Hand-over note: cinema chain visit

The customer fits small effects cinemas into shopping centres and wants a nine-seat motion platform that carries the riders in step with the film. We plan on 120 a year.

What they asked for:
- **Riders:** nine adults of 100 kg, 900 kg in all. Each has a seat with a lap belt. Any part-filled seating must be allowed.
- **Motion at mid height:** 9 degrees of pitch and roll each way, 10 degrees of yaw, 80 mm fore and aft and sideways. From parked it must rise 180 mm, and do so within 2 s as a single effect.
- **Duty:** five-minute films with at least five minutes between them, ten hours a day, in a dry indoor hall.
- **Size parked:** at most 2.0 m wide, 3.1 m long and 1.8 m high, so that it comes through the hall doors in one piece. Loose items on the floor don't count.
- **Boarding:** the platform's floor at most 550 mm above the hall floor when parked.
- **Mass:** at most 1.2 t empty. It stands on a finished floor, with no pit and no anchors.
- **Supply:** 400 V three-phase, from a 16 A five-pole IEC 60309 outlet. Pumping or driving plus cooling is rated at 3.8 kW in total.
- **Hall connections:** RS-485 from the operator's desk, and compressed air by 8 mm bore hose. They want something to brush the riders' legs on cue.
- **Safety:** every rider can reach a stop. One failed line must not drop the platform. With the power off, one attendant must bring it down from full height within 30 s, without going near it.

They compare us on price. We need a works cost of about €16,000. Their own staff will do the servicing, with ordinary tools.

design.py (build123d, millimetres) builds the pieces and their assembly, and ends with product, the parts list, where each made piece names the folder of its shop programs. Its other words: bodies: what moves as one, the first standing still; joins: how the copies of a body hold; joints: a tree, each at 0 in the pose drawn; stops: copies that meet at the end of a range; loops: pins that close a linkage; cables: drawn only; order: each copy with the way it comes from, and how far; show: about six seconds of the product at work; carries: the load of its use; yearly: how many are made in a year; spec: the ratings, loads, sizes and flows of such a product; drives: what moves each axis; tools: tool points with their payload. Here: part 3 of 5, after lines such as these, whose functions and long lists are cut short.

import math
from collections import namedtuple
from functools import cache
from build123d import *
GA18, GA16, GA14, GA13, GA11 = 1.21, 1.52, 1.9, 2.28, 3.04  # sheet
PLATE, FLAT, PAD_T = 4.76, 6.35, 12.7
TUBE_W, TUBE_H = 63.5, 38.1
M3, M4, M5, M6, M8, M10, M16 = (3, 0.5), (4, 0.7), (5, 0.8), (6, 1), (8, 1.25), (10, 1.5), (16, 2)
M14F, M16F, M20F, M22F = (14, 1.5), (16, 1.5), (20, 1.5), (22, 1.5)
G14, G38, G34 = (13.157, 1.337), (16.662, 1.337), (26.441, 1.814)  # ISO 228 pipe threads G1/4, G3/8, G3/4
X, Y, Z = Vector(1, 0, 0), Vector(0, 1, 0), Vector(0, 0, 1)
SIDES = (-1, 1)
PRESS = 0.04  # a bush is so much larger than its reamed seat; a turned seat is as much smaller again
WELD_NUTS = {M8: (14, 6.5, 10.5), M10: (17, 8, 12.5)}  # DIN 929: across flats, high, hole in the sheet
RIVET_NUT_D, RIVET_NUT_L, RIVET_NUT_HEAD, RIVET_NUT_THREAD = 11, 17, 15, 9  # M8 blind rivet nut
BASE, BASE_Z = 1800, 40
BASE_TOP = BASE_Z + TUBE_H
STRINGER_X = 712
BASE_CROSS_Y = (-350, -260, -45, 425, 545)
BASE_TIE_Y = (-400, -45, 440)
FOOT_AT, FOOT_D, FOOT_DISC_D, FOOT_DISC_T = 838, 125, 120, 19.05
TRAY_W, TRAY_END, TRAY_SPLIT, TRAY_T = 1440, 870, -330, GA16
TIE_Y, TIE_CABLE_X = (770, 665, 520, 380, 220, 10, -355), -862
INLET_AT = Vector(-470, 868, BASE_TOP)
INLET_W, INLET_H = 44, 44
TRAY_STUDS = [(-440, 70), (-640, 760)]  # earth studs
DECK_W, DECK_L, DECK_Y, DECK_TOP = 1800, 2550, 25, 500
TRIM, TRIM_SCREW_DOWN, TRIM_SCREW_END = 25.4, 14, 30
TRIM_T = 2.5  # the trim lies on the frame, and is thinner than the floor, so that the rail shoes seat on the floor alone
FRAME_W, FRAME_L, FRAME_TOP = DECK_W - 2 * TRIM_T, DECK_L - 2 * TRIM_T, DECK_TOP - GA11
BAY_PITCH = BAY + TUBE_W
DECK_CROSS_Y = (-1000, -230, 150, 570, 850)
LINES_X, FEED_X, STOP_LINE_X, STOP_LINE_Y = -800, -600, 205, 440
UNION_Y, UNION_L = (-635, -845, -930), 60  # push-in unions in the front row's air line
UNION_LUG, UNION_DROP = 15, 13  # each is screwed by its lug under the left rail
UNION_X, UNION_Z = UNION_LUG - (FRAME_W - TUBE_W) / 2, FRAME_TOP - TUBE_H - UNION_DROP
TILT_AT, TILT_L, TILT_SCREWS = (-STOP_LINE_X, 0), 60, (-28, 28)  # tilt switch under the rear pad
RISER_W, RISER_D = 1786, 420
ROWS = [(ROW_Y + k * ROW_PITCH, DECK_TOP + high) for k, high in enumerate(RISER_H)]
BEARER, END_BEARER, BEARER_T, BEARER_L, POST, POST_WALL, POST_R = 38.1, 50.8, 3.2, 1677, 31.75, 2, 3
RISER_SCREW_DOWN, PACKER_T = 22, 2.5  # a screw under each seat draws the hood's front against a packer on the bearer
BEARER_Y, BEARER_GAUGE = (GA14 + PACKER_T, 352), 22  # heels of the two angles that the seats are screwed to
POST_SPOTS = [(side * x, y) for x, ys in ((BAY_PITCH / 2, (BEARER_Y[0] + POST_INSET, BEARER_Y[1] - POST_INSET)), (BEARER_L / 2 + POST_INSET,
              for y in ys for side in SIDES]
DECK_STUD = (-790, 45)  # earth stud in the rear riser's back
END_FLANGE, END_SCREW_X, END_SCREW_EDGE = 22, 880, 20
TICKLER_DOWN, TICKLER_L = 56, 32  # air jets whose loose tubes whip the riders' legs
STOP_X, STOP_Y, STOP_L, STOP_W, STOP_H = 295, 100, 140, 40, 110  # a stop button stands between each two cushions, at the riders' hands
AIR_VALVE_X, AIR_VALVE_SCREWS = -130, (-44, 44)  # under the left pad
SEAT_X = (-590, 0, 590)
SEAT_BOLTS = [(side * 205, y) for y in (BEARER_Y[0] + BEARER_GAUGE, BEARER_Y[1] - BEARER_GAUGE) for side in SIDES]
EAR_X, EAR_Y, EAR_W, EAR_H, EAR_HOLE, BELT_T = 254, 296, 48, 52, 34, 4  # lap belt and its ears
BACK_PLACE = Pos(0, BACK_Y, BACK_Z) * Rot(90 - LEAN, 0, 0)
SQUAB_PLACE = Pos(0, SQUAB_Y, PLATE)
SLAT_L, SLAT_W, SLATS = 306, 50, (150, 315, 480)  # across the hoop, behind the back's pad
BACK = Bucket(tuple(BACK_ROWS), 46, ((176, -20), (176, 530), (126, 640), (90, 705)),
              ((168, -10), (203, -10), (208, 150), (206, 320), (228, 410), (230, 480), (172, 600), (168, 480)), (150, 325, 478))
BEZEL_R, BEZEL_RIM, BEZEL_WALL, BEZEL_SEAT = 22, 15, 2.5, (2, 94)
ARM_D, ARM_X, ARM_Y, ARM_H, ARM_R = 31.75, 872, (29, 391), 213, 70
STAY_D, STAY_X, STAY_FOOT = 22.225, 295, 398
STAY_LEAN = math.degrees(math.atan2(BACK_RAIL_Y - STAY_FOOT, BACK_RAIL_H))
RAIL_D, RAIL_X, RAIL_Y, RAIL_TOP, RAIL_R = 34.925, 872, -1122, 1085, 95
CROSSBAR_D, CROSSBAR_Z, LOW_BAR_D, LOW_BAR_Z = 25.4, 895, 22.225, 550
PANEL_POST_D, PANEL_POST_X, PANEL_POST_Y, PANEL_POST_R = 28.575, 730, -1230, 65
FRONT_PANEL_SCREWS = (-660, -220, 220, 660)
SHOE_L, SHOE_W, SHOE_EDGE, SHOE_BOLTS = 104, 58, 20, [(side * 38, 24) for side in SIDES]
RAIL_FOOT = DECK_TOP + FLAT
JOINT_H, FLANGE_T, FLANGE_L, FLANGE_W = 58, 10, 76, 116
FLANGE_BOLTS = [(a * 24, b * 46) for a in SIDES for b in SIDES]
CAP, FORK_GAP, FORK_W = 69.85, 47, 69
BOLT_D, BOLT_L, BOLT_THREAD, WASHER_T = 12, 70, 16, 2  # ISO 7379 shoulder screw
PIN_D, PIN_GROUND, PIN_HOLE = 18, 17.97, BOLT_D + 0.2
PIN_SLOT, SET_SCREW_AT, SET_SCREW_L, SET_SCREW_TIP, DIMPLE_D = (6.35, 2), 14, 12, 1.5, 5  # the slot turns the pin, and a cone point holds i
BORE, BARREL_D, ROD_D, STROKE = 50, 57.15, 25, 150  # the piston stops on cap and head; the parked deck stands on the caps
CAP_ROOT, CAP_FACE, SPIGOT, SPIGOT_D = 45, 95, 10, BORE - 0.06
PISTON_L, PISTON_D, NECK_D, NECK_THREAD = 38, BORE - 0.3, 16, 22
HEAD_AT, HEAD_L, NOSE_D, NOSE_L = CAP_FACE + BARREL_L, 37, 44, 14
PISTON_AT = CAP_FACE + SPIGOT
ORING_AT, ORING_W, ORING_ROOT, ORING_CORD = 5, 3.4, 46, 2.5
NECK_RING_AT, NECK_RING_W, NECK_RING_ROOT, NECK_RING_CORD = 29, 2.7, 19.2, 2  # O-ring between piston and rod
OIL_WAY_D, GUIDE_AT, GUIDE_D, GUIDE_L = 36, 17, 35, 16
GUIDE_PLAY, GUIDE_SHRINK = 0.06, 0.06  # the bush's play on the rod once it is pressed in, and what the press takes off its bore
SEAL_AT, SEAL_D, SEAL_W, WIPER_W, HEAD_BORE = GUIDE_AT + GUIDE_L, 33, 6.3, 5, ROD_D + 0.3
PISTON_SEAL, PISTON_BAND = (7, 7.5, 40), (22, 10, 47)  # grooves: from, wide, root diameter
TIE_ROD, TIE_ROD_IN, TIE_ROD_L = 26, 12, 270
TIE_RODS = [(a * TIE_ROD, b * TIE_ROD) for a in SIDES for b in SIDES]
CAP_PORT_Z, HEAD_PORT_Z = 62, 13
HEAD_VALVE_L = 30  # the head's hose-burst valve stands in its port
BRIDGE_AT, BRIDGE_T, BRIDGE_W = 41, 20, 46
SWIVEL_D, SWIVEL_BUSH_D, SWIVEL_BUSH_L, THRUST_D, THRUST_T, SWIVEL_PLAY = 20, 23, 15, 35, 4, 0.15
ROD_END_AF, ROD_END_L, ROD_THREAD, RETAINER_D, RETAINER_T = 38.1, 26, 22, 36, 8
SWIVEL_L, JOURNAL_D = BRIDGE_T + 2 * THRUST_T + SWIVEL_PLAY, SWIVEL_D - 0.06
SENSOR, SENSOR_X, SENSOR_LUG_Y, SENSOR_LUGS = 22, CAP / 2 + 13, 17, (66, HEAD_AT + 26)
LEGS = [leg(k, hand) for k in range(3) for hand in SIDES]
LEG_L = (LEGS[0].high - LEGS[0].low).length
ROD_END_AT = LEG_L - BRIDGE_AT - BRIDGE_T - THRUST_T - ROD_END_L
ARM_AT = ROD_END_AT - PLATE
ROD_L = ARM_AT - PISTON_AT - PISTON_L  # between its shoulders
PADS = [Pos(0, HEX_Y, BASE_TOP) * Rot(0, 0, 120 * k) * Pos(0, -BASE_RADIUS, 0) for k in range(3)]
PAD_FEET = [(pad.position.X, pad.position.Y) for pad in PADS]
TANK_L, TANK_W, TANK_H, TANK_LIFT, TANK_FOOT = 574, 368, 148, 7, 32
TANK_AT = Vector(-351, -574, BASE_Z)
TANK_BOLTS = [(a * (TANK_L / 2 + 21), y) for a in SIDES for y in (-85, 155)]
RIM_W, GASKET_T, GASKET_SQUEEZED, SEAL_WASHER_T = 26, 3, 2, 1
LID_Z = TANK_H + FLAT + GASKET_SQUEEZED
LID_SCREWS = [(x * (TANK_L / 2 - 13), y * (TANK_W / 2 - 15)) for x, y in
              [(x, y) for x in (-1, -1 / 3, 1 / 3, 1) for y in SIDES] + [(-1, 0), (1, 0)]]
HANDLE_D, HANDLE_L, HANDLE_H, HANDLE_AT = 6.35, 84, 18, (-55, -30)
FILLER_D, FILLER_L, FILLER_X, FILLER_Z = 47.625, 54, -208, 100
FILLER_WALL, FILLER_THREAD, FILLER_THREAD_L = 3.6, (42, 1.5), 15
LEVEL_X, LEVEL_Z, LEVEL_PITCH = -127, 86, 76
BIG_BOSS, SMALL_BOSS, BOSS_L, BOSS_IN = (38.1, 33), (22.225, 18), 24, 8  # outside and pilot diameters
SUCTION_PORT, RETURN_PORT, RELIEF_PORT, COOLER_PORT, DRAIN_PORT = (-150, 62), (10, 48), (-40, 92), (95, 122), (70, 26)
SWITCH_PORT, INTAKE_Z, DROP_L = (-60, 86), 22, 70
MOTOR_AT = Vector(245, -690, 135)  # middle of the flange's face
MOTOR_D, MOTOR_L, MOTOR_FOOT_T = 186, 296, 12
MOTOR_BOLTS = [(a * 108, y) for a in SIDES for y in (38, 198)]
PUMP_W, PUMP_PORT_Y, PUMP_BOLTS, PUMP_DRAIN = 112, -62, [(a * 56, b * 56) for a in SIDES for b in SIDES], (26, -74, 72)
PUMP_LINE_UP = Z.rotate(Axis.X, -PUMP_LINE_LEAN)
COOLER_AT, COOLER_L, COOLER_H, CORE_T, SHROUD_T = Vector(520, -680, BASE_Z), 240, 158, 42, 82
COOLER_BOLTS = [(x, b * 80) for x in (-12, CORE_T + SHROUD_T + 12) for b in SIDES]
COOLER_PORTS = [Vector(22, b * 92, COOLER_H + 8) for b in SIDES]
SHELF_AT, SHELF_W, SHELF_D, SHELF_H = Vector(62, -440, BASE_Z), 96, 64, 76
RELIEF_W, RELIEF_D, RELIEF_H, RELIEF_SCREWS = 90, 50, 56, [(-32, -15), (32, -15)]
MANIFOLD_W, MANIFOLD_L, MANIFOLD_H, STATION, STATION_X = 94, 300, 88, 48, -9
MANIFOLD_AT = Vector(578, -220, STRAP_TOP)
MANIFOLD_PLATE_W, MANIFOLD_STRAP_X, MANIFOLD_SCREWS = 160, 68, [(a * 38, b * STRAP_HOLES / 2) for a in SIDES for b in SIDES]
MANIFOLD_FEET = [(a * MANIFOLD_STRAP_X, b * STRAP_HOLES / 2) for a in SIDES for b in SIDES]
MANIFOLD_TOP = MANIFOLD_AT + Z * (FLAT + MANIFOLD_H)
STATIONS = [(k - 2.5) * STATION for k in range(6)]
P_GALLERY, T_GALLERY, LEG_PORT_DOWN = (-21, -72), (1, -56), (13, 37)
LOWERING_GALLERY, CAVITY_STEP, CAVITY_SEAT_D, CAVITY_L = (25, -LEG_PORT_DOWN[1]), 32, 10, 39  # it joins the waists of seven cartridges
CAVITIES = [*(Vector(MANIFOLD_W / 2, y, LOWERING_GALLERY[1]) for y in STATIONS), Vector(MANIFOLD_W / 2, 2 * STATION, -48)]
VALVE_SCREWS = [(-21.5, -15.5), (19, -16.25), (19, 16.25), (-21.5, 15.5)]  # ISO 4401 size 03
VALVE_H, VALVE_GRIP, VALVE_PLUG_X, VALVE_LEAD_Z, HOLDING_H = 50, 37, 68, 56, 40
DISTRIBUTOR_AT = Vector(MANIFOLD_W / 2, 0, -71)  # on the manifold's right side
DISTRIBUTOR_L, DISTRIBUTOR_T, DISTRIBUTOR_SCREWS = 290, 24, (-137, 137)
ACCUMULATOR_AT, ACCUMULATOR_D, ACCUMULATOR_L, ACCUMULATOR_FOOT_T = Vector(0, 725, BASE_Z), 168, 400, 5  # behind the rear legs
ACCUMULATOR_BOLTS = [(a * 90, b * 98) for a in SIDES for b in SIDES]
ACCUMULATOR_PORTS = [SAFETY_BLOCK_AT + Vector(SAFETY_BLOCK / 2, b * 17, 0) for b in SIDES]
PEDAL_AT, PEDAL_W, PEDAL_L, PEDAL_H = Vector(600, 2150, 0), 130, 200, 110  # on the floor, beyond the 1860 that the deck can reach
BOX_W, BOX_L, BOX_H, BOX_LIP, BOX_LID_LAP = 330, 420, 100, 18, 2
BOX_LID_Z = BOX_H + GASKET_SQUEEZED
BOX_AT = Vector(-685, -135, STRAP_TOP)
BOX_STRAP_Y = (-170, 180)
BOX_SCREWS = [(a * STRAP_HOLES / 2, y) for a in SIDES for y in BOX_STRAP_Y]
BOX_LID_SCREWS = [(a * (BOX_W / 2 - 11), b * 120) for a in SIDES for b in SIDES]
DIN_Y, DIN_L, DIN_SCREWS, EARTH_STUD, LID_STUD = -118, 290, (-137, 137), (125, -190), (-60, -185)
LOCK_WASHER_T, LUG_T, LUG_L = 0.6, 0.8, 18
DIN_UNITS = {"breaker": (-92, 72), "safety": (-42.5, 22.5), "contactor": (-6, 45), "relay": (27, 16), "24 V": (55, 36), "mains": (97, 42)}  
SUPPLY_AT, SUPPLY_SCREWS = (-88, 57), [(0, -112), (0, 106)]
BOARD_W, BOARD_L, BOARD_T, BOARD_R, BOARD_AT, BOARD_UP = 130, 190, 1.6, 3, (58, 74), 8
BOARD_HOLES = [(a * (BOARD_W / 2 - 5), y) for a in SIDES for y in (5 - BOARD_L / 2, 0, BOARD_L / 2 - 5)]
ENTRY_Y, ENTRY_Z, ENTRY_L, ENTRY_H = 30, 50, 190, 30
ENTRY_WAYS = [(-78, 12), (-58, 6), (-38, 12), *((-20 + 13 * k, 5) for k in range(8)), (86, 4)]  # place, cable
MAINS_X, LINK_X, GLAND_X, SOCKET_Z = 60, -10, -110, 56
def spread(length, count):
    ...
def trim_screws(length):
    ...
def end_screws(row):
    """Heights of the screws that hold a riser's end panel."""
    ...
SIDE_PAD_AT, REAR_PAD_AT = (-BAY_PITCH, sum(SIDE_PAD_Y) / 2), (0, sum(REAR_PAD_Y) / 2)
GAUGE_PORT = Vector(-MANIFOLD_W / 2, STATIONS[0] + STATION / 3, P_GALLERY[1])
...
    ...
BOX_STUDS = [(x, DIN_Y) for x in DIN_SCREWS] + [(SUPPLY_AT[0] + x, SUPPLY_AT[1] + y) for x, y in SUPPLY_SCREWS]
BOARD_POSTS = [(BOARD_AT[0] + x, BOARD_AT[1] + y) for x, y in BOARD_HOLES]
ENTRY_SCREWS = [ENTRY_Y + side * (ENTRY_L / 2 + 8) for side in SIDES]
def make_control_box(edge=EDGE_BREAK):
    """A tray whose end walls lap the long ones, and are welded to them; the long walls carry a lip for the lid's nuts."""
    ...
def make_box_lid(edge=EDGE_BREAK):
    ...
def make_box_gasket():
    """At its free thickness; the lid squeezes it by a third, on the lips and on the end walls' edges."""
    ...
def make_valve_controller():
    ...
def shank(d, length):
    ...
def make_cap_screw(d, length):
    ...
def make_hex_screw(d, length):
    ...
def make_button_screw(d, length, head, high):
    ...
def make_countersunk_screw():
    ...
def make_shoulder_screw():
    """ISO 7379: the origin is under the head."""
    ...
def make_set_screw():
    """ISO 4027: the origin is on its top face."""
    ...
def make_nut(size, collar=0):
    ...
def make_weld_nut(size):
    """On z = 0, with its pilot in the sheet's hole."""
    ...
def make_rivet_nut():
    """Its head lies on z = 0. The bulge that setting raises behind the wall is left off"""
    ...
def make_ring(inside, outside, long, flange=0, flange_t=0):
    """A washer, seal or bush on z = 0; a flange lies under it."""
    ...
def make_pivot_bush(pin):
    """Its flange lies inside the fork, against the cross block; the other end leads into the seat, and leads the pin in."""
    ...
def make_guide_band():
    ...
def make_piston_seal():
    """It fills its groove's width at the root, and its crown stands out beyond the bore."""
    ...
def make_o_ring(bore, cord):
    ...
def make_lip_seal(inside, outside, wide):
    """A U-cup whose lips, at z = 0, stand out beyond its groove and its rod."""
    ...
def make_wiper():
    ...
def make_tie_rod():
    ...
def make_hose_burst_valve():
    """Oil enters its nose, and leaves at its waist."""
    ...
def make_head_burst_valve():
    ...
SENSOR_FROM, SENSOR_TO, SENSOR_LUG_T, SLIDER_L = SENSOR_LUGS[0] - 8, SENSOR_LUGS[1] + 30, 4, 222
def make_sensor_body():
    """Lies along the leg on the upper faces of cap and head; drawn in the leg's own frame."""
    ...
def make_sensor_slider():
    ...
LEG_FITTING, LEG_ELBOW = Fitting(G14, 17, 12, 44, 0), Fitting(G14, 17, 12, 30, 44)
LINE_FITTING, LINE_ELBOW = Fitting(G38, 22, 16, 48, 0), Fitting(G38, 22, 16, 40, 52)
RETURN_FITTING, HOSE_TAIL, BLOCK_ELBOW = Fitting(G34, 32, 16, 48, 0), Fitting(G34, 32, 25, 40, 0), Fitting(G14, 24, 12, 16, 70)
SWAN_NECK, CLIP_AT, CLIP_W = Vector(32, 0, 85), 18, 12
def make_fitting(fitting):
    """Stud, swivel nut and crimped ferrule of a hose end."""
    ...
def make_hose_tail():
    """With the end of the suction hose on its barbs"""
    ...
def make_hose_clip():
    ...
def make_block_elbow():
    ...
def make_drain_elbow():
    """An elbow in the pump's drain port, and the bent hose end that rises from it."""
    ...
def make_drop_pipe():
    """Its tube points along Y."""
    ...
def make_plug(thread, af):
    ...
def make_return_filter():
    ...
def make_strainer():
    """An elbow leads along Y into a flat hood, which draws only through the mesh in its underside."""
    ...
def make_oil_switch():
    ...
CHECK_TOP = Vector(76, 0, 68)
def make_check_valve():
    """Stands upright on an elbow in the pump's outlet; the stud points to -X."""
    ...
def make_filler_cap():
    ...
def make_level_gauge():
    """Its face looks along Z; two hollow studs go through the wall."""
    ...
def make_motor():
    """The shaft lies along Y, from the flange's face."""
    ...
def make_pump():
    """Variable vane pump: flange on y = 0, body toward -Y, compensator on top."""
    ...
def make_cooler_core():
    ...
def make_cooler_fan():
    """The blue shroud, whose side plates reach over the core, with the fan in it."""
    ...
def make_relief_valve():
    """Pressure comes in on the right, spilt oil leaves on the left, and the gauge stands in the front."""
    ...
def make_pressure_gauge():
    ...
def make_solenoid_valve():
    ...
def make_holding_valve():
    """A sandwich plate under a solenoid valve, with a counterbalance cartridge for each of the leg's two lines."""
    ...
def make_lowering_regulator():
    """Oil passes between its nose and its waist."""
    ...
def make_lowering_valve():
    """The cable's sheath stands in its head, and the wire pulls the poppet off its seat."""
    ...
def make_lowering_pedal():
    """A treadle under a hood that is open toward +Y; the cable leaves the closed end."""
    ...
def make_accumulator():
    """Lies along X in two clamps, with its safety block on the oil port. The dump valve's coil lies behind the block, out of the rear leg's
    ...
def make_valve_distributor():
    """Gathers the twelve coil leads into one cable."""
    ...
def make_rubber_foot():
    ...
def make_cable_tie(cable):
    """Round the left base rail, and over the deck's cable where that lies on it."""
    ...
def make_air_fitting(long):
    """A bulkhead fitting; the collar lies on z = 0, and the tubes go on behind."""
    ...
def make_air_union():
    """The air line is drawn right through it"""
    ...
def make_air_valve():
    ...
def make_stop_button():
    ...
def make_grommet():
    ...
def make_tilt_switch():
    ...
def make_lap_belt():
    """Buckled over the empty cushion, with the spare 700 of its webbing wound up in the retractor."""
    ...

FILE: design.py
def din_foot(wide, deep):
    """The claws that hold a unit on a 35 mm top-hat rail (IEC 60715), whose lips end at z = 7.5."""
    slab((-wide / 2, -deep / 2, 3), (wide / 2, deep / 2, 12))
    slab((-wide / 2, -16.9, 3), (wide / 2, 16.9, 7.5), mode=CUT)
    slab((-wide / 2, -17.5, 6.5), (wide / 2, 17.5, 7.5), mode=CUT)


def make_din_rail():
    with BuildPart() as rail:
        with BuildSketch(Plane.YZ):
            Polygon(*mirrored([(12.5, 1), (12.5, 7.5), (17.5, 7.5), (17.5, 6.5), (13.5, 6.5), (13.5, 0)]), align=None)
        extrude(amount=DIN_L / 2, both=True)
        for x in DIN_SCREWS:
            peg((x, 0, 0), Z, 5.5, 1, CUT)
    return rail.part


DIN_DEEP, DIN_SHOULDER, OVERLOAD_L = 76, 46, 47


def make_din_unit(name, high, poles, overload=False):
    wide = DIN_UNITS[name][1]
    with BuildPart() as unit:
        din_foot(wide, DIN_DEEP)
        slab((-wide / 2, -DIN_DEEP / 2, 12), (wide / 2, DIN_DEEP / 2, DIN_SHOULDER))
        slab((-wide / 2, -22, DIN_SHOULDER), (wide / 2, 22, high))
        if overload:
            slab((-wide / 2, DIN_DEEP / 2, 8), (wide / 2, DIN_DEEP / 2 + OVERLOAD_L, 70))
        for x in spread(wide * (1 - 1 / poles), poles):
            for side in SIDES:
                peg((x, side * 30, DIN_SHOULDER), -Z, 5, 6, CUT)
    return unit.part


def make_power_supply():
    with BuildPart() as supply:
        slab((-57, -102, 0), (57, 96, 30))
        slab((-20, -120, 0), (20, 114, 1.5))
        peg((0, 40, 30), -Z, 58, 2, CUT)
        for x, y in SUPPLY_SCREWS:
            peg((x, y, 0), Z, 5.5, 1.5, CUT)
    return supply.part


def make_entry_plate():
    """Cable entry with a membrane for each cable; along X, on z = 0."""
    with BuildPart() as entry:
        slab((-ENTRY_L / 2 - 15, -ENTRY_H / 2 - 6, 0), (ENTRY_L / 2 + 15, ENTRY_H / 2 + 6, 6), 5)
        for x, d in ENTRY_WAYS:
            peg((x, 0, 0), Z, d + 0.4, 6, CUT)
        for y in ENTRY_SCREWS:
            peg((y - ENTRY_Y, 0, 0), Z, 5.2, 6, CUT)
    return entry.part


def make_mains_inlet():
    """IEC 60309 inlet, five poles; it is screwed into its own back nut."""
    with BuildPart() as inlet:
        turned([(0, -16), (16, -16), (16, 0), (34, 0), (34, 6), (31, 8), (31, 56), (28, 56), (28, 20), (0, 20)])
        for k in range(5):
            peg(Vector(15, 0, 20).rotate(Axis.Z, 72 * k), Z, 5, 32)
    return inlet.part


def make_back_nut(d, af):
    with BuildPart() as nut:
        hexagon(af, 0, 6)
        peg((0, 0, 0), Z, d, 6, CUT)
    return nut.part


def make_link_socket():
    with BuildPart() as socket:
        shank(16, 12)
        turned([(0, 0), (10.5, 0), (10.5, 2), (9, 2), (9, 12), (7, 12), (7, 4), (0, 4)])
    return socket.part


def make_gland():
    with BuildPart() as gland:
        shank(16, 12)
        hexagon(19, 0, 3.5)
        turned([(0, 3.5), (7.6, 3.5), (7.6, 5.5), (10.6, 5.5), (10.6, 20), (7.6, 25), (0, 25)])
        peg((0, 0, -12), Z, 10.2, 37, CUT)
    return gland.part


def make_stud(length):
    with BuildPart() as stud:
        peg((0, 0, 0), Z, M5[0], length)
    return stud.part


def make_earth_lug():
    """The wire is crimped in the sleeve, which points along Y."""
    with BuildPart() as lug:
        add(make_ring(5.3, 10, LUG_T))
        slab((-2, 3, 0), (2, LUG_L, LUG_T))
        peg((0, LUG_L, 3), -Y, 5.6, 8)
    return lug.part


def make_clinch_nut():
    with BuildPart() as nut:
        turned([(2, -0.9), (2.7, -0.9), (2.7, 0), (3.95, 0), (3.95, 2), (2, 2)])
    return nut.part


# ================================================================ where everything stands
def facing(at, way, x=None):
    """A place whose Z points that way."""
    return Location(Plane(Vector(at), x_dir=x, z_dir=way) if x else Plane(Vector(at), z_dir=way))


def ring_of(x, y, z, middle=0):
    """Front, right, rear and left side of a frame."""
    return [Pos(0, middle, z) * Rot(0, 0, 90 * k) * Pos(0, -(x if k % 2 else y), 0) for k in range(4)]


def on(place, spots, z=0):
    return [place * Pos(x, y, z) for x, y in spots]


FLIP, LENGTHWISE, LEG_DOWN = Rot(180, 0, 0), Rot(0, 0, 90), Rot(-90, 0, 0)
BASE_MID, FRAME_MID = BASE_Z + TUBE_H / 2, FRAME_TOP - TUBE_H / 2
FEET = [(a * FOOT_AT, b * FOOT_AT) for a in SIDES for b in SIDES] + PAD_FEET
DECK_RAILS = ring_of((FRAME_W - TUBE_W) / 2, (FRAME_L - TUBE_W) / 2, FRAME_MID, DECK_Y)
TRIMS = ring_of(DECK_W / 2, DECK_L / 2, FRAME_TOP + TRIM_T, DECK_Y)
TRIM_SCREW_AT = [p * facing((x, 0, -TRIM_SCREW_DOWN), -Y) for p, length in zip(TRIMS, (DECK_W, DECK_L) * 2) for x in trim_screws(length)]
RISERS = [Pos(0, front, DECK_TOP) for front, _ in ROWS]
TOPS = [Pos(0, front, top) for front, top in ROWS]
POSTS = [[p * Pos(x, y, post_length(row) / 2) * Rot(0, 90, 0) for x, y in POST_SPOTS] for row, p in enumerate(RISERS)]
RISER_ENDS = [[p * Pos(side * RISER_W / 2, RISER_D / 2, 0) * Rot(0, 0, 90 + 90 * side) for side in SIDES] for p in RISERS]
END_SCREW_AT = [p * facing((side * END_SCREW_X, y, z), way) for row, p in enumerate(RISERS) for side in SIDES
                for y, way in ((0, -Y), (RISER_D, Y)) for z in end_screws(row)]
SEATS = [top * Pos(x, 0, 0) for top in TOPS for x in SEAT_X]
EARS = [seat * facing((side * EAR_X, EAR_Y, EAR_HOLE), X * side) for seat in SEATS for side in SIDES]
LOOP_SPOTS = [*((LINES_X, k) for k in (4, 3, 2, 1)), *((FEED_X, k) for k in (4, 3, 2)), (STOP_LINE_X, 4), (STOP_LINE_X, 3), (-STOP_LINE_X, 1)]  # x, and the cross tube from the front
CABLE_LOOPS = [*(Pos(x, DECK_CROSS_Y[k], FRAME_TOP - TUBE_H) for x, k in LOOP_SPOTS), Pos(-BAY_PITCH / 2, STOP_LINE_Y, FRAME_TOP - TUBE_H) * LENGTHWISE]
TICKLERS, RISER_SCREW_AT = ([seat * facing((0, 0, -down), -Y) for seat in SEATS] for down in (TICKLER_DOWN, RISER_SCREW_DOWN))
AIR_INLET = facing(INLET_AT + Vector(0, -PLATE / 2, INLET_H / 2), -Y)
STOPS = [top * Pos(side * STOP_X, STOP_Y, 0) for top in TOPS for side in SIDES]
TILT_SWITCH = Pos(*REAR_PAD_AT, FRAME_TOP - PAD_T) * Pos(*TILT_AT) * FLIP
UNIONS = [facing((UNION_X, y, UNION_Z), Y, X) for y in UNION_Y]
AIR_VALVE = Pos(SIDE_PAD_AT[0] + AIR_VALVE_X, SIDE_PAD_AT[1], FRAME_TOP - PAD_T) * FLIP
SHOES = [Pos(side * RAIL_X, RAIL_Y, DECK_TOP) * Rot(0, 0, 90 * side) for side in SIDES] + [Pos(side * PANEL_POST_X, PANEL_POST_Y, DECK_TOP) for side in SIDES]
FRONT_PANEL_SCREW_AT = [facing((x, PANEL_POST_Y + LOW_BAR_D / 2 + GA18, LOW_BAR_Z), Y) for x in FRONT_PANEL_SCREWS] + [
    facing((x, RAIL_Y, CROSSBAR_Z - CROSSBAR_D / 2 - GA18), -Z) for x in FRONT_PANEL_SCREWS]

# A leg's frame has Z along it and X upward; its cap and head are turned so that the ports face the middle of the base.
LOW = [facing(g.low, g.along, g.up) for g in LEGS]
HIGH = [facing(g.high, g.along, g.up) for g in LEGS]
PORTED = [p * Rot(0, 0, 90 + 90 * g.hand) for p, g in zip(LOW, LEGS)]
FOOT_FORKS = [facing(g.low, Z, g.across.cross(Z)) for g in LEGS] + [facing(g.high, -Z, g.across.cross(Z)) for g in LEGS]
BOLT_BUSHES, PIN_BUSHES = ([p * facing(axis * side * FORK_GAP / 2, axis * side) for p in places for side in SIDES] for places, axis in ((FOOT_FORKS, Y), (LOW + HIGH, X)))
BOLTS = [facing(g[end] + g.across * g.hand * BOLT_L / 2, g.across * g.hand) for end in range(2) for g in LEGS]  # heads toward the middle
HEAD_PORTS = [p * facing((0, CAP / 2, HEAD_AT + HEAD_PORT_Z), Y) for p in PORTED]
LEG_PORTS = [port for p, head in zip(PORTED, HEAD_PORTS) for port in (p * facing((0, CAP / 2, CAP_PORT_Z), Y), head * Pos(0, 0, HEAD_VALVE_L))]
SET_SCREW = facing((SET_SCREW_AT, (DIMPLE_D - SET_SCREW_TIP - PIN_GROUND) / 2 - SET_SCREW_L, 0), -Y)


def up_leg(z, turn=Location()):
    return [p * Pos(0, 0, z) * turn for p in LOW]


TANK, MOTOR, COOLER, BOX, MANIFOLD = Pos(TANK_AT), Pos(MOTOR_AT), Pos(COOLER_AT), Pos(BOX_AT), Pos(MANIFOLD_TOP)
FILLER = TANK * Pos(FILLER_X, -TANK_W / 2, FILLER_Z) * Rot(45, 0, 0)
LEVEL = TANK * facing((LEVEL_X, -TANK_W / 2, LEVEL_Z), -Y, X)
TANK_TAB = Pos(-STRINGER_X, TANK_AT.Y, BASE_TOP)


def tank_port(side, port):
    return TANK * facing((side * (TANK_L / 2 + GA13), *port), X * side, Y)


LARGE_BOSSES = [tank_port(1, SUCTION_PORT), tank_port(1, RETURN_PORT), TANK * facing((SWITCH_PORT[0], TANK_W / 2, SWITCH_PORT[1]), Y)]
SMALL_BOSSES = [tank_port(1, RELIEF_PORT), tank_port(1, COOLER_PORT), tank_port(-1, DRAIN_PORT)]
MOUTH, INSIDE = Pos(0, 0, BOSS_L - BOSS_IN), Pos(0, 0, -BOSS_IN) * FLIP
RELIEF = Pos(SHELF_AT + Z * SHELF_H)
CHECK = MOTOR * facing((PUMP_W / 2 + 8, PUMP_PORT_Y, 0), PUMP_LINE_UP, X)
HOLDING_VALVES, VALVES = (on(MANIFOLD, [(STATION_X, y) for y in STATIONS], z) for z in (0, HOLDING_H))
*REGULATORS, LOWERING_VALVE = (MANIFOLD * facing(mouth, X) for mouth in CAVITIES)
DISTRIBUTOR = MANIFOLD * facing(DISTRIBUTOR_AT, X, -Z)
ACCUMULATOR = Pos(ACCUMULATOR_AT)
LEG_FITTINGS = LEG_PORTS + [MANIFOLD * facing((-MANIFOLD_W / 2, y, -down), -X) for y in STATIONS for down in reversed(LEG_PORT_DOWN)] + [MANIFOLD * facing(GAUGE_PORT, -X)]
LEG_ELBOWS = [RELIEF * facing((RELIEF_W / 2, 8, 28), X, Y), RELIEF * facing((-RELIEF_W / 2, 8, 28), -X, -Y), SMALL_BOSSES[0] * MOUTH, SMALL_BOSSES[1] * MOUTH * Rot(0, 0, 90)]
BLOCK_ELBOWS = [COOLER * facing(port, Z, -X) for port in COOLER_PORTS]
DRAIN_ELBOW = MOTOR * facing(PUMP_DRAIN, X, PUMP_LINE_UP)
LINE_FITTINGS = [MANIFOLD * facing((x, side * MANIFOLD_L / 2, z), Y * side) for side in SIDES for x, z in (P_GALLERY, T_GALLERY)] + [
    ACCUMULATOR * facing(port, X) for port in ACCUMULATOR_PORTS]
LINE_ELBOWS = [CHECK * facing(CHECK_TOP, Z, Y)]
HOSE_TAILS, RETURN_END = [LARGE_BOSSES[0] * MOUTH, MOTOR * facing((-PUMP_W / 2 - 8, PUMP_PORT_Y, 0), -X, -Y)], LARGE_BOSSES[1] * MOUTH
DIN = BOX * Pos(0, DIN_Y, GA16)
BOARD = BOX * Pos(*BOARD_AT, BOARD_UP)
# Earth studs: the control box, its lid, the base twice, and the deck
EARTH_POINTS = [BOX * Pos(*EARTH_STUD, 0) * LENGTHWISE, BOX * facing((*LID_STUD, BOX_LID_Z + GA16), -Z, Y),
                *(Pos(*at, BASE_Z - TRAY_T) * Rot(0, 0, turn) for at, turn in zip(TRAY_STUDS, (-90, 0))), RISERS[2] * facing((DECK_STUD[0], RISER_D, DECK_STUD[1]), -Y, -Z)]
EARTH_FACES = [p * Pos(0, 0, t) for p, t in zip(EARTH_POINTS, (GA16, GA16, TRAY_T, TRAY_T, GA14))]
ENTRY = BOX * facing((BOX_W / 2, ENTRY_Y, ENTRY_Z), X, Y)
MAINS, LINK, GLAND = (BOX * facing((x, BOX_L / 2, SOCKET_Z), Y) for x in (MAINS_X, LINK_X, GLAND_X))


def behind(place, t):
    return place * Pos(0, 0, -t) * FLIP


def din(name):
    return DIN * Pos(DIN_UNITS[name][0], 0, 0)


def set_out(piece, places):
    return [place * piece for place in places]


if __name__ == "__main__":
    assembly = Compound(children=[
        *set_out(make_base_rail(), ring_of((BASE - TUBE_W) / 2, (BASE - TUBE_W) / 2, BASE_MID)),  # Base rail
        *set_out(make_base_stringer(), [Pos(side * STRINGER_X, 0, BASE_MID) * LENGTHWISE * Rot(90 + 90 * side, 0, 0) for side in SIDES]),  # Base stringer

        *set_out(make_base_cross_tube(), [Pos(0, y, BASE_MID) for y in BASE_CROSS_Y]),  # Base cross tube
        *set_out(make_base_tie(), [Pos(side * (BASE / 2 + STRINGER_X - TUBE_W / 2) / 2, y, BASE_MID) for side in SIDES for y in BASE_TIE_Y]),  # Base tie
        *set_out(make_foot_disc(), on(Location(), FEET, BASE_Z - FOOT_DISC_T)),  # Foot disc
        *set_out(make_rubber_foot(), on(Location(), FEET)),  # Rubber foot
        Pos(0, 0, BASE_Z - PLATE) * make_power_plate(),  # Power plate-1
        Pos(0, 0, BASE_Z - TRAY_T) * make_drip_tray(),  # Drip tray-1
        *set_out(make_strap(), [*on(BOX, [(0, y) for y in BOX_STRAP_Y], -FLAT), *(Pos(MANIFOLD_AT) * Pos(side * MANIFOLD_STRAP_X, 0, -FLAT) * LENGTHWISE for side in SIDES)]),  # Strap
        *set_out(make_base_pad(), PADS),  # Base pad
        AIR_INLET * Pos(0, 0, -PLATE) * make_inlet_lug(),  # Inlet lug-1
        *set_out(make_cable_tie(True), [Pos((TUBE_W - BASE) / 2, y, BASE_MID) for y in TIE_Y[:5]]),  # Cable tie
        *set_out(make_cable_tie(False), [Pos((TUBE_W - BASE) / 2, y, BASE_MID) for y in TIE_Y[5:]]),  # Rail tie

        *set_out(make_deck_end_rail(), DECK_RAILS[0::2]),  # Deck end rail
        *set_out(make_deck_side_rail(), DECK_RAILS[1::2]),  # Deck side rail
        *set_out(make_deck_stringer(), [Pos(side * BAY_PITCH / 2, DECK_Y, FRAME_MID) * LENGTHWISE for side in SIDES]),  # Deck stringer
        *set_out(make_deck_cross_tube(), [Pos(k * BAY_PITCH, y, FRAME_MID) for k in (-1, 0, 1) for y in DECK_CROSS_Y]),  # Deck cross tube
        *set_out(make_side_pad(), [Pos(*SIDE_PAD_AT, FRAME_TOP - PAD_T), Pos(-SIDE_PAD_AT[0], SIDE_PAD_AT[1], FRAME_TOP) * Rot(0, 180, 0)]),  # Side pad
        Pos(*REAR_PAD_AT, FRAME_TOP - PAD_T) * make_rear_pad(),  # Rear pad-1
        *set_out(make_cable_loop(), CABLE_LOOPS),  # Cable loop
        *set_out(make_floor_sheet(), [Pos(0, 0, DECK_TOP) * Rot(0, 180, 0), Pos(0, 0, FRAME_TOP)]),  # Floor sheet
        *set_out(make_end_trim(), [p * LEG_DOWN for p in TRIMS[0::2]]),  # End trim
        *set_out(make_side_trim(), [p * LEG_DOWN for p in TRIMS[1::2]]),  # Side trim
        *set_out(make_button_screw(5, 10, 9.5, 2.75), TRIM_SCREW_AT),  # Trim screw

        *set_out(make_front_post(), POSTS[0]),  # Front post
        *set_out(make_middle_post(), POSTS[1]),  # Middle post
        *set_out(make_rear_post(), POSTS[2]),  # Rear post
        *set_out(make_seat_bearer(), [top * Pos(0, y, -GA14) * Rot(0, 0, 180 * k) * LEG_DOWN for top in TOPS for k, y in enumerate(BEARER_Y)]),  # Seat bearer
        *set_out(make_end_bearer(), [top * Pos(side * BEARER_L / 2, RISER_D / 2, -GA14) * Rot(0, 0, -90 * side) * LEG_DOWN for top in TOPS for side in SIDES]),  # End bearer
        RISERS[0] * make_front_hood(),  # Front hood-1
        RISERS[1] * make_middle_hood(),  # Middle hood-1
        RISERS[2] * make_rear_hood(),  # Rear hood-1
        *set_out(make_front_end_panel(), RISER_ENDS[0]),  # Front end panel
        *set_out(make_middle_end_panel(), RISER_ENDS[1]),  # Middle end panel
        *set_out(make_rear_end_panel(), RISER_ENDS[2]),  # Rear end panel
        *set_out(make_button_screw(4.8, 13, 9.1, 3.9), END_SCREW_AT + FRONT_PANEL_SCREW_AT + [ENTRY * Pos(y - ENTRY_Y, 0, 6) for y in ENTRY_SCREWS]),  # Tapping screw
        *set_out(make_arm_hoop(), [top * Pos(side * ARM_X, 0, 0) for top in TOPS for side in SIDES]),  # Arm hoop
        *set_out(make_back_rail(), TOPS),  # Back rail
        *set_out(make_stay(), [top * Pos(side * STAY_X, STAY_FOOT, 0) * Rot(-STAY_LEAN, 0, 0) for top in TOPS for side in SIDES]),  # Stay
        *set_out(make_ring(6.4, 18, PACKER_T), [behind(p, GA14) for p in RISER_SCREW_AT]),  # Packer
        *set_out(make_button_screw(5, 10, 9.5, 2.75), RISER_SCREW_AT),  # Riser screw
        *set_out(make_air_fitting(TICKLER_L), TICKLERS),  # Air fitting
        AIR_INLET * make_air_fitting(13),  # Air inlet-1
        *set_out(make_nut("M14 thin"), [behind(p, GA14) for p in TICKLERS] + [behind(AIR_INLET, PLATE)]),  # Air fitting nut
        AIR_VALVE * make_air_valve(),  # Air valve-1
        *set_out(make_air_union(), UNIONS),  # Air union
        TILT_SWITCH * make_tilt_switch(),  # Tilt switch-1
        *set_out(make_stop_pedestal(), STOPS),  # Stop pedestal
        *set_out(make_grommet(), STOPS),  # Grommet
        *set_out(make_stop_button(), [p * Pos(0, 0, STOP_H) for p in STOPS]),  # Stop button
        *set_out(make_back_nut(22, 27), [p * Pos(0, 0, STOP_H - GA13) * FLIP for p in STOPS]),  # Stop button nut

        *set_out(make_rail_shoe(), SHOES),  # Rail shoe
        Pos(0, RAIL_Y, RAIL_FOOT) * make_front_rail(),  # Front rail-1
        *set_out(make_rail_gusset(), [shoe * facing((-PLATE / 2, RAIL_D / 2, FLAT), X, Y) for shoe in SHOES[:2]]),  # Rail gusset
        Pos(0, RAIL_Y, CROSSBAR_Z) * make_crossbar(),  # Crossbar-1
        *set_out(make_panel_post(), [Pos(side * PANEL_POST_X, PANEL_POST_Y, RAIL_FOOT) for side in SIDES]),  # Panel post
        Pos(0, PANEL_POST_Y, LOW_BAR_Z) * make_low_bar(),  # Low bar-1
        Pos(0, PANEL_POST_Y, LOW_BAR_Z) * make_front_panel(),  # Front panel-1
        *set_out(make_rivet_nut(), [p for shoe in SHOES for p in on(shoe, SHOE_BOLTS, -GA11)]),  # Rivet nut
        *set_out(make_hex_screw(8, 30), [p for shoe in SHOES for p in on(shoe, SHOE_BOLTS, FLAT)]),  # Shoe screw

        *set_out(make_seat_pan(), SEATS),  # Seat pan
        *set_out(make_weld_nut(M8), [*(p for seat in SEATS for p in on(seat, SEAT_BOLTS, PLATE)),
                                     *(p * FLIP for p in on(Location(), POWER_NUTS, BASE_Z - PLATE) + on(Location(), TRAY_NUTS, BASE_Z - TRAY_T))]),  # Weld nut
        *set_out(make_weld_nut(M10), [behind(ear, PLATE) for ear in EARS]),  # Belt nut
        *set_out(make_seat_frame(), SEATS),  # Seat frame
        *set_out(make_back_slat(), [seat * BACK_PLACE * Pos(0, y, BACK.floor - GA11) for seat in SEATS for y in SLATS]),  # Back slat
        *set_out(make_bolster_wing(), [seat * BACK_PLACE * p for seat in SEATS for p in WINGS]),  # Bolster wing
        *set_out(make_cushion_core(), [seat * SQUAB_PLACE for seat in SEATS]),  # Cushion core
        *set_out(make_cushion_pad(), [seat * SQUAB_PLACE for seat in SEATS]),  # Cushion pad
        *set_out(make_back_core(), [seat * BACK_PLACE for seat in SEATS]),  # Back core
        *set_out(make_back_pad(), [seat * BACK_PLACE for seat in SEATS]),  # Back pad
        *set_out(make_left_bezel(), [seat * BACK_PLACE * p for seat in SEATS for p in (Pos(0, 0, BEZEL_SEAT[1]), Pos(0, 0, BEZEL_SEAT[0]) * Rot(0, 180, 0))]),  # Left bezel
        *set_out(make_right_bezel(), [seat * BACK_PLACE * p for seat in SEATS for p in (Pos(0, 0, BEZEL_SEAT[1]), Pos(0, 0, BEZEL_SEAT[0]) * Rot(0, 180, 0))]),  # Right bezel
        *set_out(make_lap_belt(), [seat * Pos(0, EAR_Y, 0) * Rot(0, 0, 180 * (seat.position.X > 0)) for seat in SEATS]),  # Lap belt
        *set_out(make_hex_screw(10, 20), [ear * Pos(0, 0, BELT_T) for ear in EARS]),  # Belt screw
        *set_out(make_cap_screw(8, 20), [p * FLIP for seat in SEATS for p in on(seat, SEAT_BOLTS, -GA14 - BEARER_T)]),  # Seat screw

        *set_out(make_foot_fork(), FOOT_FORKS),  # Foot fork
        *set_out(make_cap_screw(10, 20), [p for fork in FOOT_FORKS for p in on(fork, FLANGE_BOLTS, FLANGE_T - JOINT_H)]),  # Fork screw
        *set_out(make_cross_block(), LOW + HIGH),  # Cross block
        *set_out(make_cross_pin(), [facing(g[end], g.up, g.across) for end in range(2) for g in LEGS]),  # Cross pin
        *set_out(make_set_screw(), [p * SET_SCREW for p in LOW + HIGH]),  # Set screw
        *set_out(make_pivot_bush(BOLT_D), BOLT_BUSHES),  # Bolt bush
        *set_out(make_pivot_bush(PIN_D), PIN_BUSHES),  # Pin bush
        *set_out(make_shoulder_screw(), BOLTS),  # Shoulder screw
        *set_out(make_ring(10.5, 20, WASHER_T), [behind(p, BOLT_L) for p in BOLTS]),  # Joint washer
        *set_out(make_nut("M10", 3), [behind(p, BOLT_L + WASHER_T) for p in BOLTS]),  # Joint nut
        *set_out(make_cylinder_cap(), PORTED),  # Cylinder cap
        *set_out(make_hose_burst_valve(), [p * facing((0, -CAP / 2, CAP_PORT_Z), -Y) for p in PORTED]),  # Hose-burst valve
        *set_out(make_barrel(), up_leg(CAP_FACE)),  # Barrel
        *set_out(make_o_ring(ORING_ROOT, ORING_CORD), up_leg(CAP_FACE + ORING_AT) + up_leg(HEAD_AT - ORING_AT)),  # Barrel O-ring
        *set_out(make_cylinder_head(), [p * Pos(0, 0, HEAD_AT) for p in PORTED]),  # Cylinder head
        *set_out(make_head_burst_valve(), HEAD_PORTS),  # Head burst valve
        *set_out(make_ring(ROD_D + GUIDE_PLAY + GUIDE_SHRINK, GUIDE_D + PRESS, GUIDE_L), up_leg(HEAD_AT + GUIDE_AT)),  # Guide bush
        *set_out(make_lip_seal(ROD_D, SEAL_D, SEAL_W - 0.3), up_leg(HEAD_AT + SEAL_AT + 0.3)),  # Rod seal
        *set_out(make_wiper(), up_leg(HEAD_AT + HEAD_TOP - WIPER_W)),  # Wiper
        *set_out(make_tie_rod(), [p for q in LOW for p in on(q, TIE_RODS, CAP_FACE - TIE_ROD_IN + TIE_ROD_L)]),  # Tie rod
        *set_out(make_nut("M8"), [p for q in LOW for p in on(q, TIE_RODS, HEAD_AT + HEAD_L)]),  # Tie rod nut
        *set_out(make_piston_rod(), up_leg(PISTON_AT + PISTON_L)),  # Piston rod
        *set_out(make_piston(), up_leg(PISTON_AT)),  # Piston
        *set_out(make_o_ring(NECK_D, NECK_RING_CORD), up_leg(PISTON_AT + NECK_RING_AT)),  # Piston O-ring
        *set_out(make_piston_seal(), up_leg(PISTON_AT + PISTON_SEAL[0] + PISTON_SEAL[1] / 2)),  # Piston seal
        *set_out(make_guide_band(), up_leg(PISTON_AT + PISTON_BAND[0] + 0.15)),  # Guide band
        *set_out(make_nut("M16", 4.8), up_leg(PISTON_AT, FLIP)),  # Piston nut
        *set_out(make_sensor_arm(), up_leg(ARM_AT)),  # Sensor arm
        *set_out(make_rod_end(), up_leg(ROD_END_AT)),  # Rod end
        *set_out(make_ring(SWIVEL_D, THRUST_D, THRUST_T), up_leg(LEG_L - BRIDGE_AT - BRIDGE_T - THRUST_T) + up_leg(LEG_L - BRIDGE_AT)),  # Thrust bearing
        *set_out(make_ring(SWIVEL_D, SWIVEL_BUSH_D + PRESS, SWIVEL_BUSH_L), up_leg(LEG_L - BRIDGE_AT - (BRIDGE_T + SWIVEL_BUSH_L) / 2)),  # Swivel bush
        *set_out(make_rod_fork(), HIGH),  # Rod fork
        *set_out(make_retainer(), up_leg(ROD_END_AT + ROD_END_L + SWIVEL_L)),  # Retainer
        *set_out(make_countersunk_screw(), up_leg(ROD_END_AT + ROD_END_L + SWIVEL_L + RETAINER_T)),  # Retainer screw
        *set_out(make_sensor_body(), LOW),  # Sensor body
        *set_out(make_sensor_slider(), LOW),  # Sensor slider
        *set_out(make_nut("M5"), [p * Pos(SENSOR_X, 0, ROD_END_AT) for p in LOW] + on(BOX, BOX_STUDS[:2], GA16 + 1) + on(BOX, BOX_STUDS[2:], GA16 + 1.5)),  # Small nut
        *set_out(make_cap_screw(4, 12), [*(p * facing((CAP / 2 + SENSOR_LUG_T, SENSOR_LUG_Y, z), X) for p in LOW for z in SENSOR_LUGS), *on(AIR_VALVE, [(0, y) for y in AIR_VALVE_SCREWS], 4),
                                         *on(DISTRIBUTOR, [(0, y) for y in DISTRIBUTOR_SCREWS], 6), *on(BOX, BOX_LID_SCREWS, BOX_LID_Z + GA16), *on(TILT_SWITCH, [(x, 0) for x in TILT_SCREWS], 4),
                                         *(p * facing((-UNION_LUG, 4 - UNION_DROP, 0), Y) for p in UNIONS)]),  # Small screw

        TANK * make_tank_shell(),  # Tank shell-1
        TANK * make_tank_left_end(),  # Tank left end-1
        TANK * make_tank_right_end(),  # Tank right end-1
        TANK_TAB * make_tank_tab(),  # Tank tab-1
        TANK_TAB * Pos(0, 0, GA11) * make_hex_screw(6, 12),  # Tab screw-1
        TANK * facing(((TANK_L - BAFFLE_L) / 2, BAFFLE_Y, TANK_LIFT + GA13 + BAFFLE_H / 2), -Y, X) * make_tank_baffle(),  # Tank baffle-1
        TANK * Pos(0, 0, TANK_H) * make_tank_rim(),  # Tank rim-1
        TANK * Pos(0, 0, TANK_H + FLAT) * make_tank_gasket(),  # Tank gasket-1
        TANK * Pos(0, 0, LID_Z) * make_tank_lid(),  # Tank lid-1
        TANK * Pos(*HANDLE_AT, LID_Z + GA13) * make_lid_handle(),  # Lid handle-1
        *set_out(make_ring(6.7, 11, SEAL_WASHER_T), on(TANK, LID_SCREWS, LID_Z + GA13)),  # Seal washer
        *set_out(make_hex_screw(6, 12), on(TANK, LID_SCREWS, LID_Z + GA13 + SEAL_WASHER_T)),  # Lid screw
        FILLER * make_filler_neck(),  # Filler neck-1
        FILLER * Pos(0, 0, FILLER_L) * make_filler_cap(),  # Filler cap-1
        LEVEL * make_level_gauge(),  # Level gauge-1
        *set_out(make_nut("M10 thin"), [behind(LEVEL * Pos(0, side * LEVEL_PITCH / 2, 0), GA13) for side in SIDES]),  # Level gauge nut
        *set_out(make_large_boss(), LARGE_BOSSES),  # Large boss
        *set_out(make_small_boss(), SMALL_BOSSES),  # Small boss
        LARGE_BOSSES[0] * INSIDE * make_strainer(),  # Strainer-1
        LARGE_BOSSES[1] * INSIDE * make_return_filter(),  # Return filter-1
        *set_out(make_drop_pipe(), [boss * INSIDE for boss in SMALL_BOSSES[:2]]),  # Drop pipe
        LARGE_BOSSES[2] * MOUTH * make_oil_switch(),  # Oil switch-1
        SMALL_BOSSES[2] * MOUTH * make_plug(G14, 17),  # Drain plug-1
        *set_out(make_cap_screw(8, 16), on(TANK, TANK_BOLTS, GA13) + on(COOLER, COOLER_BOLTS, 3) + on(ACCUMULATOR, ACCUMULATOR_BOLTS, ACCUMULATOR_FOOT_T)),  # Mounting screw
        MOTOR * make_motor(),  # Motor-1
        *set_out(make_cap_screw(8, 25), on(MOTOR, MOTOR_BOLTS, BASE_Z - MOTOR_AT.Z + MOTOR_FOOT_T)),  # Motor screw
        MOTOR * make_pump(),  # Pump-1
        *set_out(make_cap_screw(10, 25), [MOTOR * facing((x, -12, z), -Y) for x, z in PUMP_BOLTS]),  # Pump screw
        CHECK * make_check_valve(),  # Check valve-1
        COOLER * make_cooler_core(),  # Cooler core-1
        COOLER * make_cooler_fan(),  # Cooler fan-1
        Pos(SHELF_AT) * make_relief_shelf(),  # Relief shelf-1
        RELIEF * make_relief_valve(),  # Relief valve-1
        *set_out(make_cap_screw(6, 70), on(RELIEF, RELIEF_SCREWS, RELIEF_H)),  # Relief screw
        *set_out(make_nut("M6", 1.8), [behind(p, PLATE) for p in on(RELIEF, RELIEF_SCREWS)]),  # Relief nut
        RELIEF * facing((0, -RELIEF_D / 2, 34), -Y) * make_pressure_gauge(),  # Pressure gauge-1
        Pos(MANIFOLD_AT) * make_manifold_plate(),  # Manifold plate-1
        MANIFOLD * make_manifold(),  # Manifold-1
        *set_out(make_cap_screw(6, 16), [p * FLIP for p in on(Pos(MANIFOLD_AT), MANIFOLD_SCREWS)] + on(Pos(MANIFOLD_AT), MANIFOLD_FEET, FLAT)),  # Manifold screw
        *set_out(make_cap_screw(6, 10), on(BOX, BOX_SCREWS, GA16)),  # Strap screw
        *set_out(make_plug(G38, 19), [MANIFOLD * facing((LOWERING_GALLERY[0], side * MANIFOLD_L / 2, LOWERING_GALLERY[1]), Y * side) for side in SIDES]),  # Gallery plug
        *set_out(make_lowering_regulator(), REGULATORS),  # Lowering regulator
        LOWERING_VALVE * make_lowering_valve(),  # Lowering valve-1
        Pos(PEDAL_AT) * make_lowering_pedal(),  # Lowering pedal-1
        ACCUMULATOR * make_accumulator(),  # Accumulator-1
        *set_out(make_holding_valve(), HOLDING_VALVES),  # Holding valve
        *set_out(make_solenoid_valve(), VALVES),  # Solenoid valve
        *set_out(make_cap_screw(5, 85), [p for valve in VALVES for p in on(valve, VALVE_SCREWS, VALVE_GRIP)]),  # Valve screw
        DISTRIBUTOR * make_valve_distributor(),  # Valve distributor-1
        *set_out(make_fitting(LEG_FITTING), LEG_FITTINGS),  # Hose end
        *set_out(make_fitting(LEG_ELBOW), LEG_ELBOWS),  # Hose elbow
        *set_out(make_fitting(LINE_FITTING), LINE_FITTINGS),  # Line end
        *set_out(make_fitting(LINE_ELBOW), LINE_ELBOWS),  # Line elbow
        RETURN_END * make_fitting(RETURN_FITTING),  # Large hose end-1
        *set_out(make_hose_tail(), HOSE_TAILS),  # Hose tail
        *set_out(make_hose_clip(), [p * Pos(0, 0, CLIP_AT) for p in HOSE_TAILS]),  # Hose clip
        *set_out(make_block_elbow(), BLOCK_ELBOWS),  # Block elbow
        DRAIN_ELBOW * make_drain_elbow(),  # Drain elbow-1

        BOX * make_control_box(),  # Control box-1
        BOX * Pos(0, 0, BOX_H) * make_box_gasket(),  # Box gasket-1

        BOX * Pos(0, 0, BOX_LID_Z) * make_box_lid(),  # Box lid-1
        *set_out(make_clinch_nut(), [p * FLIP for p in on(BOX, BOX_LID_SCREWS, BOX_H - GA16)]),  # Clinch nut
        *set_out(make_stud(10), on(BOX, BOX_STUDS)),  # Clinch stud
        *set_out(make_stud(12), EARTH_POINTS),  # Earth stud
        *set_out(make_ring(5.3, 10, LOCK_WASHER_T), EARTH_FACES),  # Earth lock washer
        *set_out(make_earth_lug(), [p * Pos(0, 0, LOCK_WASHER_T) for p in EARTH_FACES]),  # Earth lug
        *set_out(make_nut("M5"), [p * Pos(0, 0, LOCK_WASHER_T + LUG_T) for p in EARTH_FACES]),  # Earth nut
        *set_out(make_ring(3, 4.2, BOARD_UP), on(BOX, BOARD_POSTS)),  # Standoff
        BOARD * make_valve_controller(),  # Valve controller-1
        *set_out(make_button_screw(3, 6, 5.6, 2.4), on(BOARD, BOARD_HOLES, BOARD_T)),  # Board screw
        BOX * Pos(*SUPPLY_AT, GA16) * make_power_supply(),  # Power supply-1
        DIN * make_din_rail(),  # DIN rail-1
        din("breaker") * make_din_unit("breaker", 76, 4),  # Breaker-1
        din("contactor") * make_din_unit("contactor", 88, 4, overload=True),  # Contactor-1
        din("safety") * make_din_unit("safety", 92, 3),  # Safety relay-1
        din("relay") * make_din_unit("relay", 70, 2),  # Valve relay-1
        din("24 V") * make_din_unit("24 V", 50, 6),  # Control terminals-1
        din("mains") * make_din_unit("mains", 50, 6),  # Mains terminals-1
        ENTRY * make_entry_plate(),  # Entry plate-1
        MAINS * make_mains_inlet(),  # Mains inlet-1
        behind(MAINS, GA16) * make_back_nut(32, 38),  # Mains inlet nut-1
        LINK * make_link_socket(),  # Link socket-1
        GLAND * make_gland(),  # Gland-1
        *set_out(make_nut("M16 thin"), [behind(p, GA16) for p in (LINK, GLAND)]),  # Gland nut
    ])


# ================================================================ the product
def copies(name, count, first=1):
    return [f"{name}-{k}" for k in range(first, first + count)]


def share(name, each, k, first=1):
    """The k-th lot (from 0) of so many copies."""
    return copies(name, each, first + k * each)


def thread(size, start, end, male=False):
    return {"male": male, "d": size[0], "pitch": size[1], "from": list(Vector(start)), "to": list(Vector(end))}


def made(name, material, finish, *threads):
    cut = [thread(b.thread, b.at, b.at + b.along * b.thread_depth) for b in HOLES.get(name, ()) if b.thread] + list(threads)
    return name, {"folder": name.lower().replace(" ", "_"), "material": material, "finish": finish, **({"threads": cut} if cut else {})}


def bought(name, what, finish=None, material=None, grams=None, *threads, **more):
    told = {"finish": finish, "material": material, "grams": grams, "threads": list(threads)}
    return name, {"bought": what, **{key: value for key, value in told.items() if value}, **more}


def stud(size, length=10):
    return thread(size, (0, 0, 0), (0, 0, -length), True)


def port(size, at, way, deep=12):
    return thread(size, at, Vector(at) + way * deep)


S235, S355, DC01, CAST = "mild steel S235", "structural steel S355", "steel DC01", "cast steel"
BLACK, BLUE, PRINTED, BRIGHT, YELLOW_ZINC = "#1b1c1e paint", "#1479cc paint", "#27489c paint", "zinc steel", "#cbbb8a paint"
RED_SKIN, BLACK_SKIN = "#cf2c3b plastic", "#1e1e20 plastic"
PIECES = dict([
    *(made(name, S355, BLACK) for name in (
        "Base rail", "Base stringer", "Base cross tube", "Base tie", "Deck end rail", "Deck side rail", "Deck stringer", "Deck cross tube",
        "Arm hoop", "Back rail", "Stay", "Rail shoe", "Front rail", "Crossbar", "Panel post", "Low bar", "Seat pan", "Seat frame", "Bolster wing")),
    *(made(name, S235, BLACK) for name in (
        "Foot disc", "Power plate", "Drip tray", "Strap", "Base pad", "Inlet lug", "Side pad", "Rear pad", "Cable loop", "Floor sheet", "End trim", "Side trim",
        "Front post", "Middle post", "Rear post", "Seat bearer", "End bearer", "Front hood", "Middle hood", "Rear hood", "Back slat",
        "Tank shell", "Tank left end", "Tank right end", "Tank baffle", "Tank rim", "Tank lid", "Lid handle", "Relief shelf", "Manifold plate",
        "Tank tab", "Rail gusset", "Stop pedestal")),
    *(made(name, DC01, PRINTED) for name in ("Front end panel", "Middle end panel", "Rear end panel", "Front panel")),
    *(made(name, DC01, BLACK) for name in ("Control box", "Box lid")),
    # All four are flame-retardant polyurethane, firm in the cores and soft in the pads
    made("Cushion core", "foam", BLACK_SKIN), made("Back core", "foam", BLACK_SKIN), made("Cushion pad", "foam", RED_SKIN), made("Back pad", "foam", RED_SKIN),
    made("Left bezel", "ABS", "black plastic"), made("Right bezel", "ABS", "black plastic"),
    *(made(name, CAST, BLACK) for name in ("Foot fork", "Cylinder cap", "Rod fork")),
    made("Cylinder head", S355, BLACK), made("Barrel", S355, BLUE), made("Cross block", "steel C45", BRIGHT), made("Piston", "steel C45", "steel"),
    made("Cross pin", "alloy steel 42CrMo4", "blackened steel"),
    made("Piston rod", "steel C45", "chrome", thread(M16, (0, 0, -PISTON_L + 1), (0, 0, -PISTON_L - NECK_THREAD), True), thread(M16F, (0, 0, ROD_L + 3), (0, 0, ROD_L + ROD_THREAD), True)),
    made("Rod end", "steel C45", BRIGHT, port(M16F, (0, 0, 0), Z, ROD_END_THREAD), port(M10, (0, 0, ROD_END_L + SWIVEL_L), -Z, RETAINER_THREAD)),
    made("Retainer", "steel C45", BRIGHT), made("Sensor arm", S235, BRIGHT),
    made("Large boss", S235, BLACK, port(G34, (0, 0, -BOSS_IN), Z, BOSS_L)), made("Small boss", S235, BLACK, port(G14, (0, 0, -BOSS_IN), Z, BOSS_L)),
    made("Filler neck", S235, BLACK, port(FILLER_THREAD, (0, 0, FILLER_L), -Z, FILLER_THREAD_L)),
    made("Tank gasket", "foam", "black rubber"), made("Box gasket", "foam", "black rubber"),  # closed-cell nitrile sponge
    made("Manifold", "aluminium 6061-T6", "aluminium"), made("Valve controller", "FR4", "green plastic"),

    # Screws without a lock nut or lock washer, and the rod ends, are set with thread locker. A unit of many materials is named for its chief one
    bought("Trim screw", "ISO7380 M5x10", BRIGHT), bought("Tapping screw", "TAPPING 4.8x13", BRIGHT), bought("Shoe screw", "ISO4017 M8x30", "blackened steel"),
    bought("Belt screw", "ISO4017 M10x20"), bought("Seat screw", "ISO4762 M8x20"), bought("Fork screw", "ISO4762 M10x20"), bought("Retainer screw", "ISO10642 M10x20"),
    bought("Small screw", "ISO4762 M4x12"), bought("Small nut", "ISO4032 M5"), bought("Lid screw", "ISO4017 M6x12", BRIGHT), bought("Mounting screw", "ISO4762 M8x16"),
    bought("Motor screw", "ISO4762 M8x25"), bought("Pump screw", "ISO4762 M10x25"), bought("Relief screw", "ISO4762 M6x70"), bought("Manifold screw", "ISO4762 M6x16"),
    bought("Strap screw", "ISO4762 M6x10"), bought("Valve screw", "ISO4762 M5x85"), bought("Board screw", "ISO7045 M3x6"), bought("Level gauge nut", "ISO4035 M10"),
    bought("Tie rod", f"ROD M8x{TIE_ROD_L}", "blackened steel"), bought("Tie rod nut", "ISO4032 M8", "blackened steel"), bought("Piston nut", "ISO7040 M16"),
    bought("Joint nut", "ISO7040 M10", BRIGHT), bought("Joint washer", "ISO7089 M10", BRIGHT), bought("Relief nut", "ISO7040 M6"),
    bought("Riser screw", "ISO7380 M5x10", BRIGHT), bought("Tab screw", "ISO4017 M6x12", BRIGHT), bought("Packer", "plain steel washer 6.4 x 18 x 2.5", BLACK, S235, 4),
    bought("Set screw", "ISO 4027 cone-point set screw M6 x 12", "blackened steel", "alloy steel 42CrMo4", 2, stud(M6, SET_SCREW_L - 2.5)),
    *(bought(name, f"weld nut DIN 929 M{size[0]}", BLACK, "mild steel S235", grams, port(size, (0, 0, -1), Z, WELD_NUTS[size][1] + 1))
      for name, size, grams in (("Weld nut", M8, 6), ("Belt nut", M10, 11))),
    bought("Rivet nut", "blind rivet nut M8, grip 3.5 to 6", BRIGHT, "steel", 7, port(M8, (0, 0, -RIVET_NUT_L), Z, RIVET_NUT_THREAD)),
    bought("Seal washer", "bonded seal washer 6.7 x 11 x 1, with nitrile lip", BRIGHT, "steel", 0.5),
    bought("Air fitting nut", "ISO4035 M14x1.5"), bought("Gland nut", "ISO4035 M16x1.5"), bought("Clinch nut", "CLINCH M4"), bought("Clinch stud", "STUD M5x10"),
    bought("Earth stud", "STUD M5x12"), bought("Earth nut", "ISO4032 M5"), bought("Earth lock washer", "toothed lock washer DIN 6797 5.3", BRIGHT, "spring steel", 0.3),
    bought("Earth lug", "crimp ring lug M5 for 2.5 mm2", "nickel", "copper", 2),
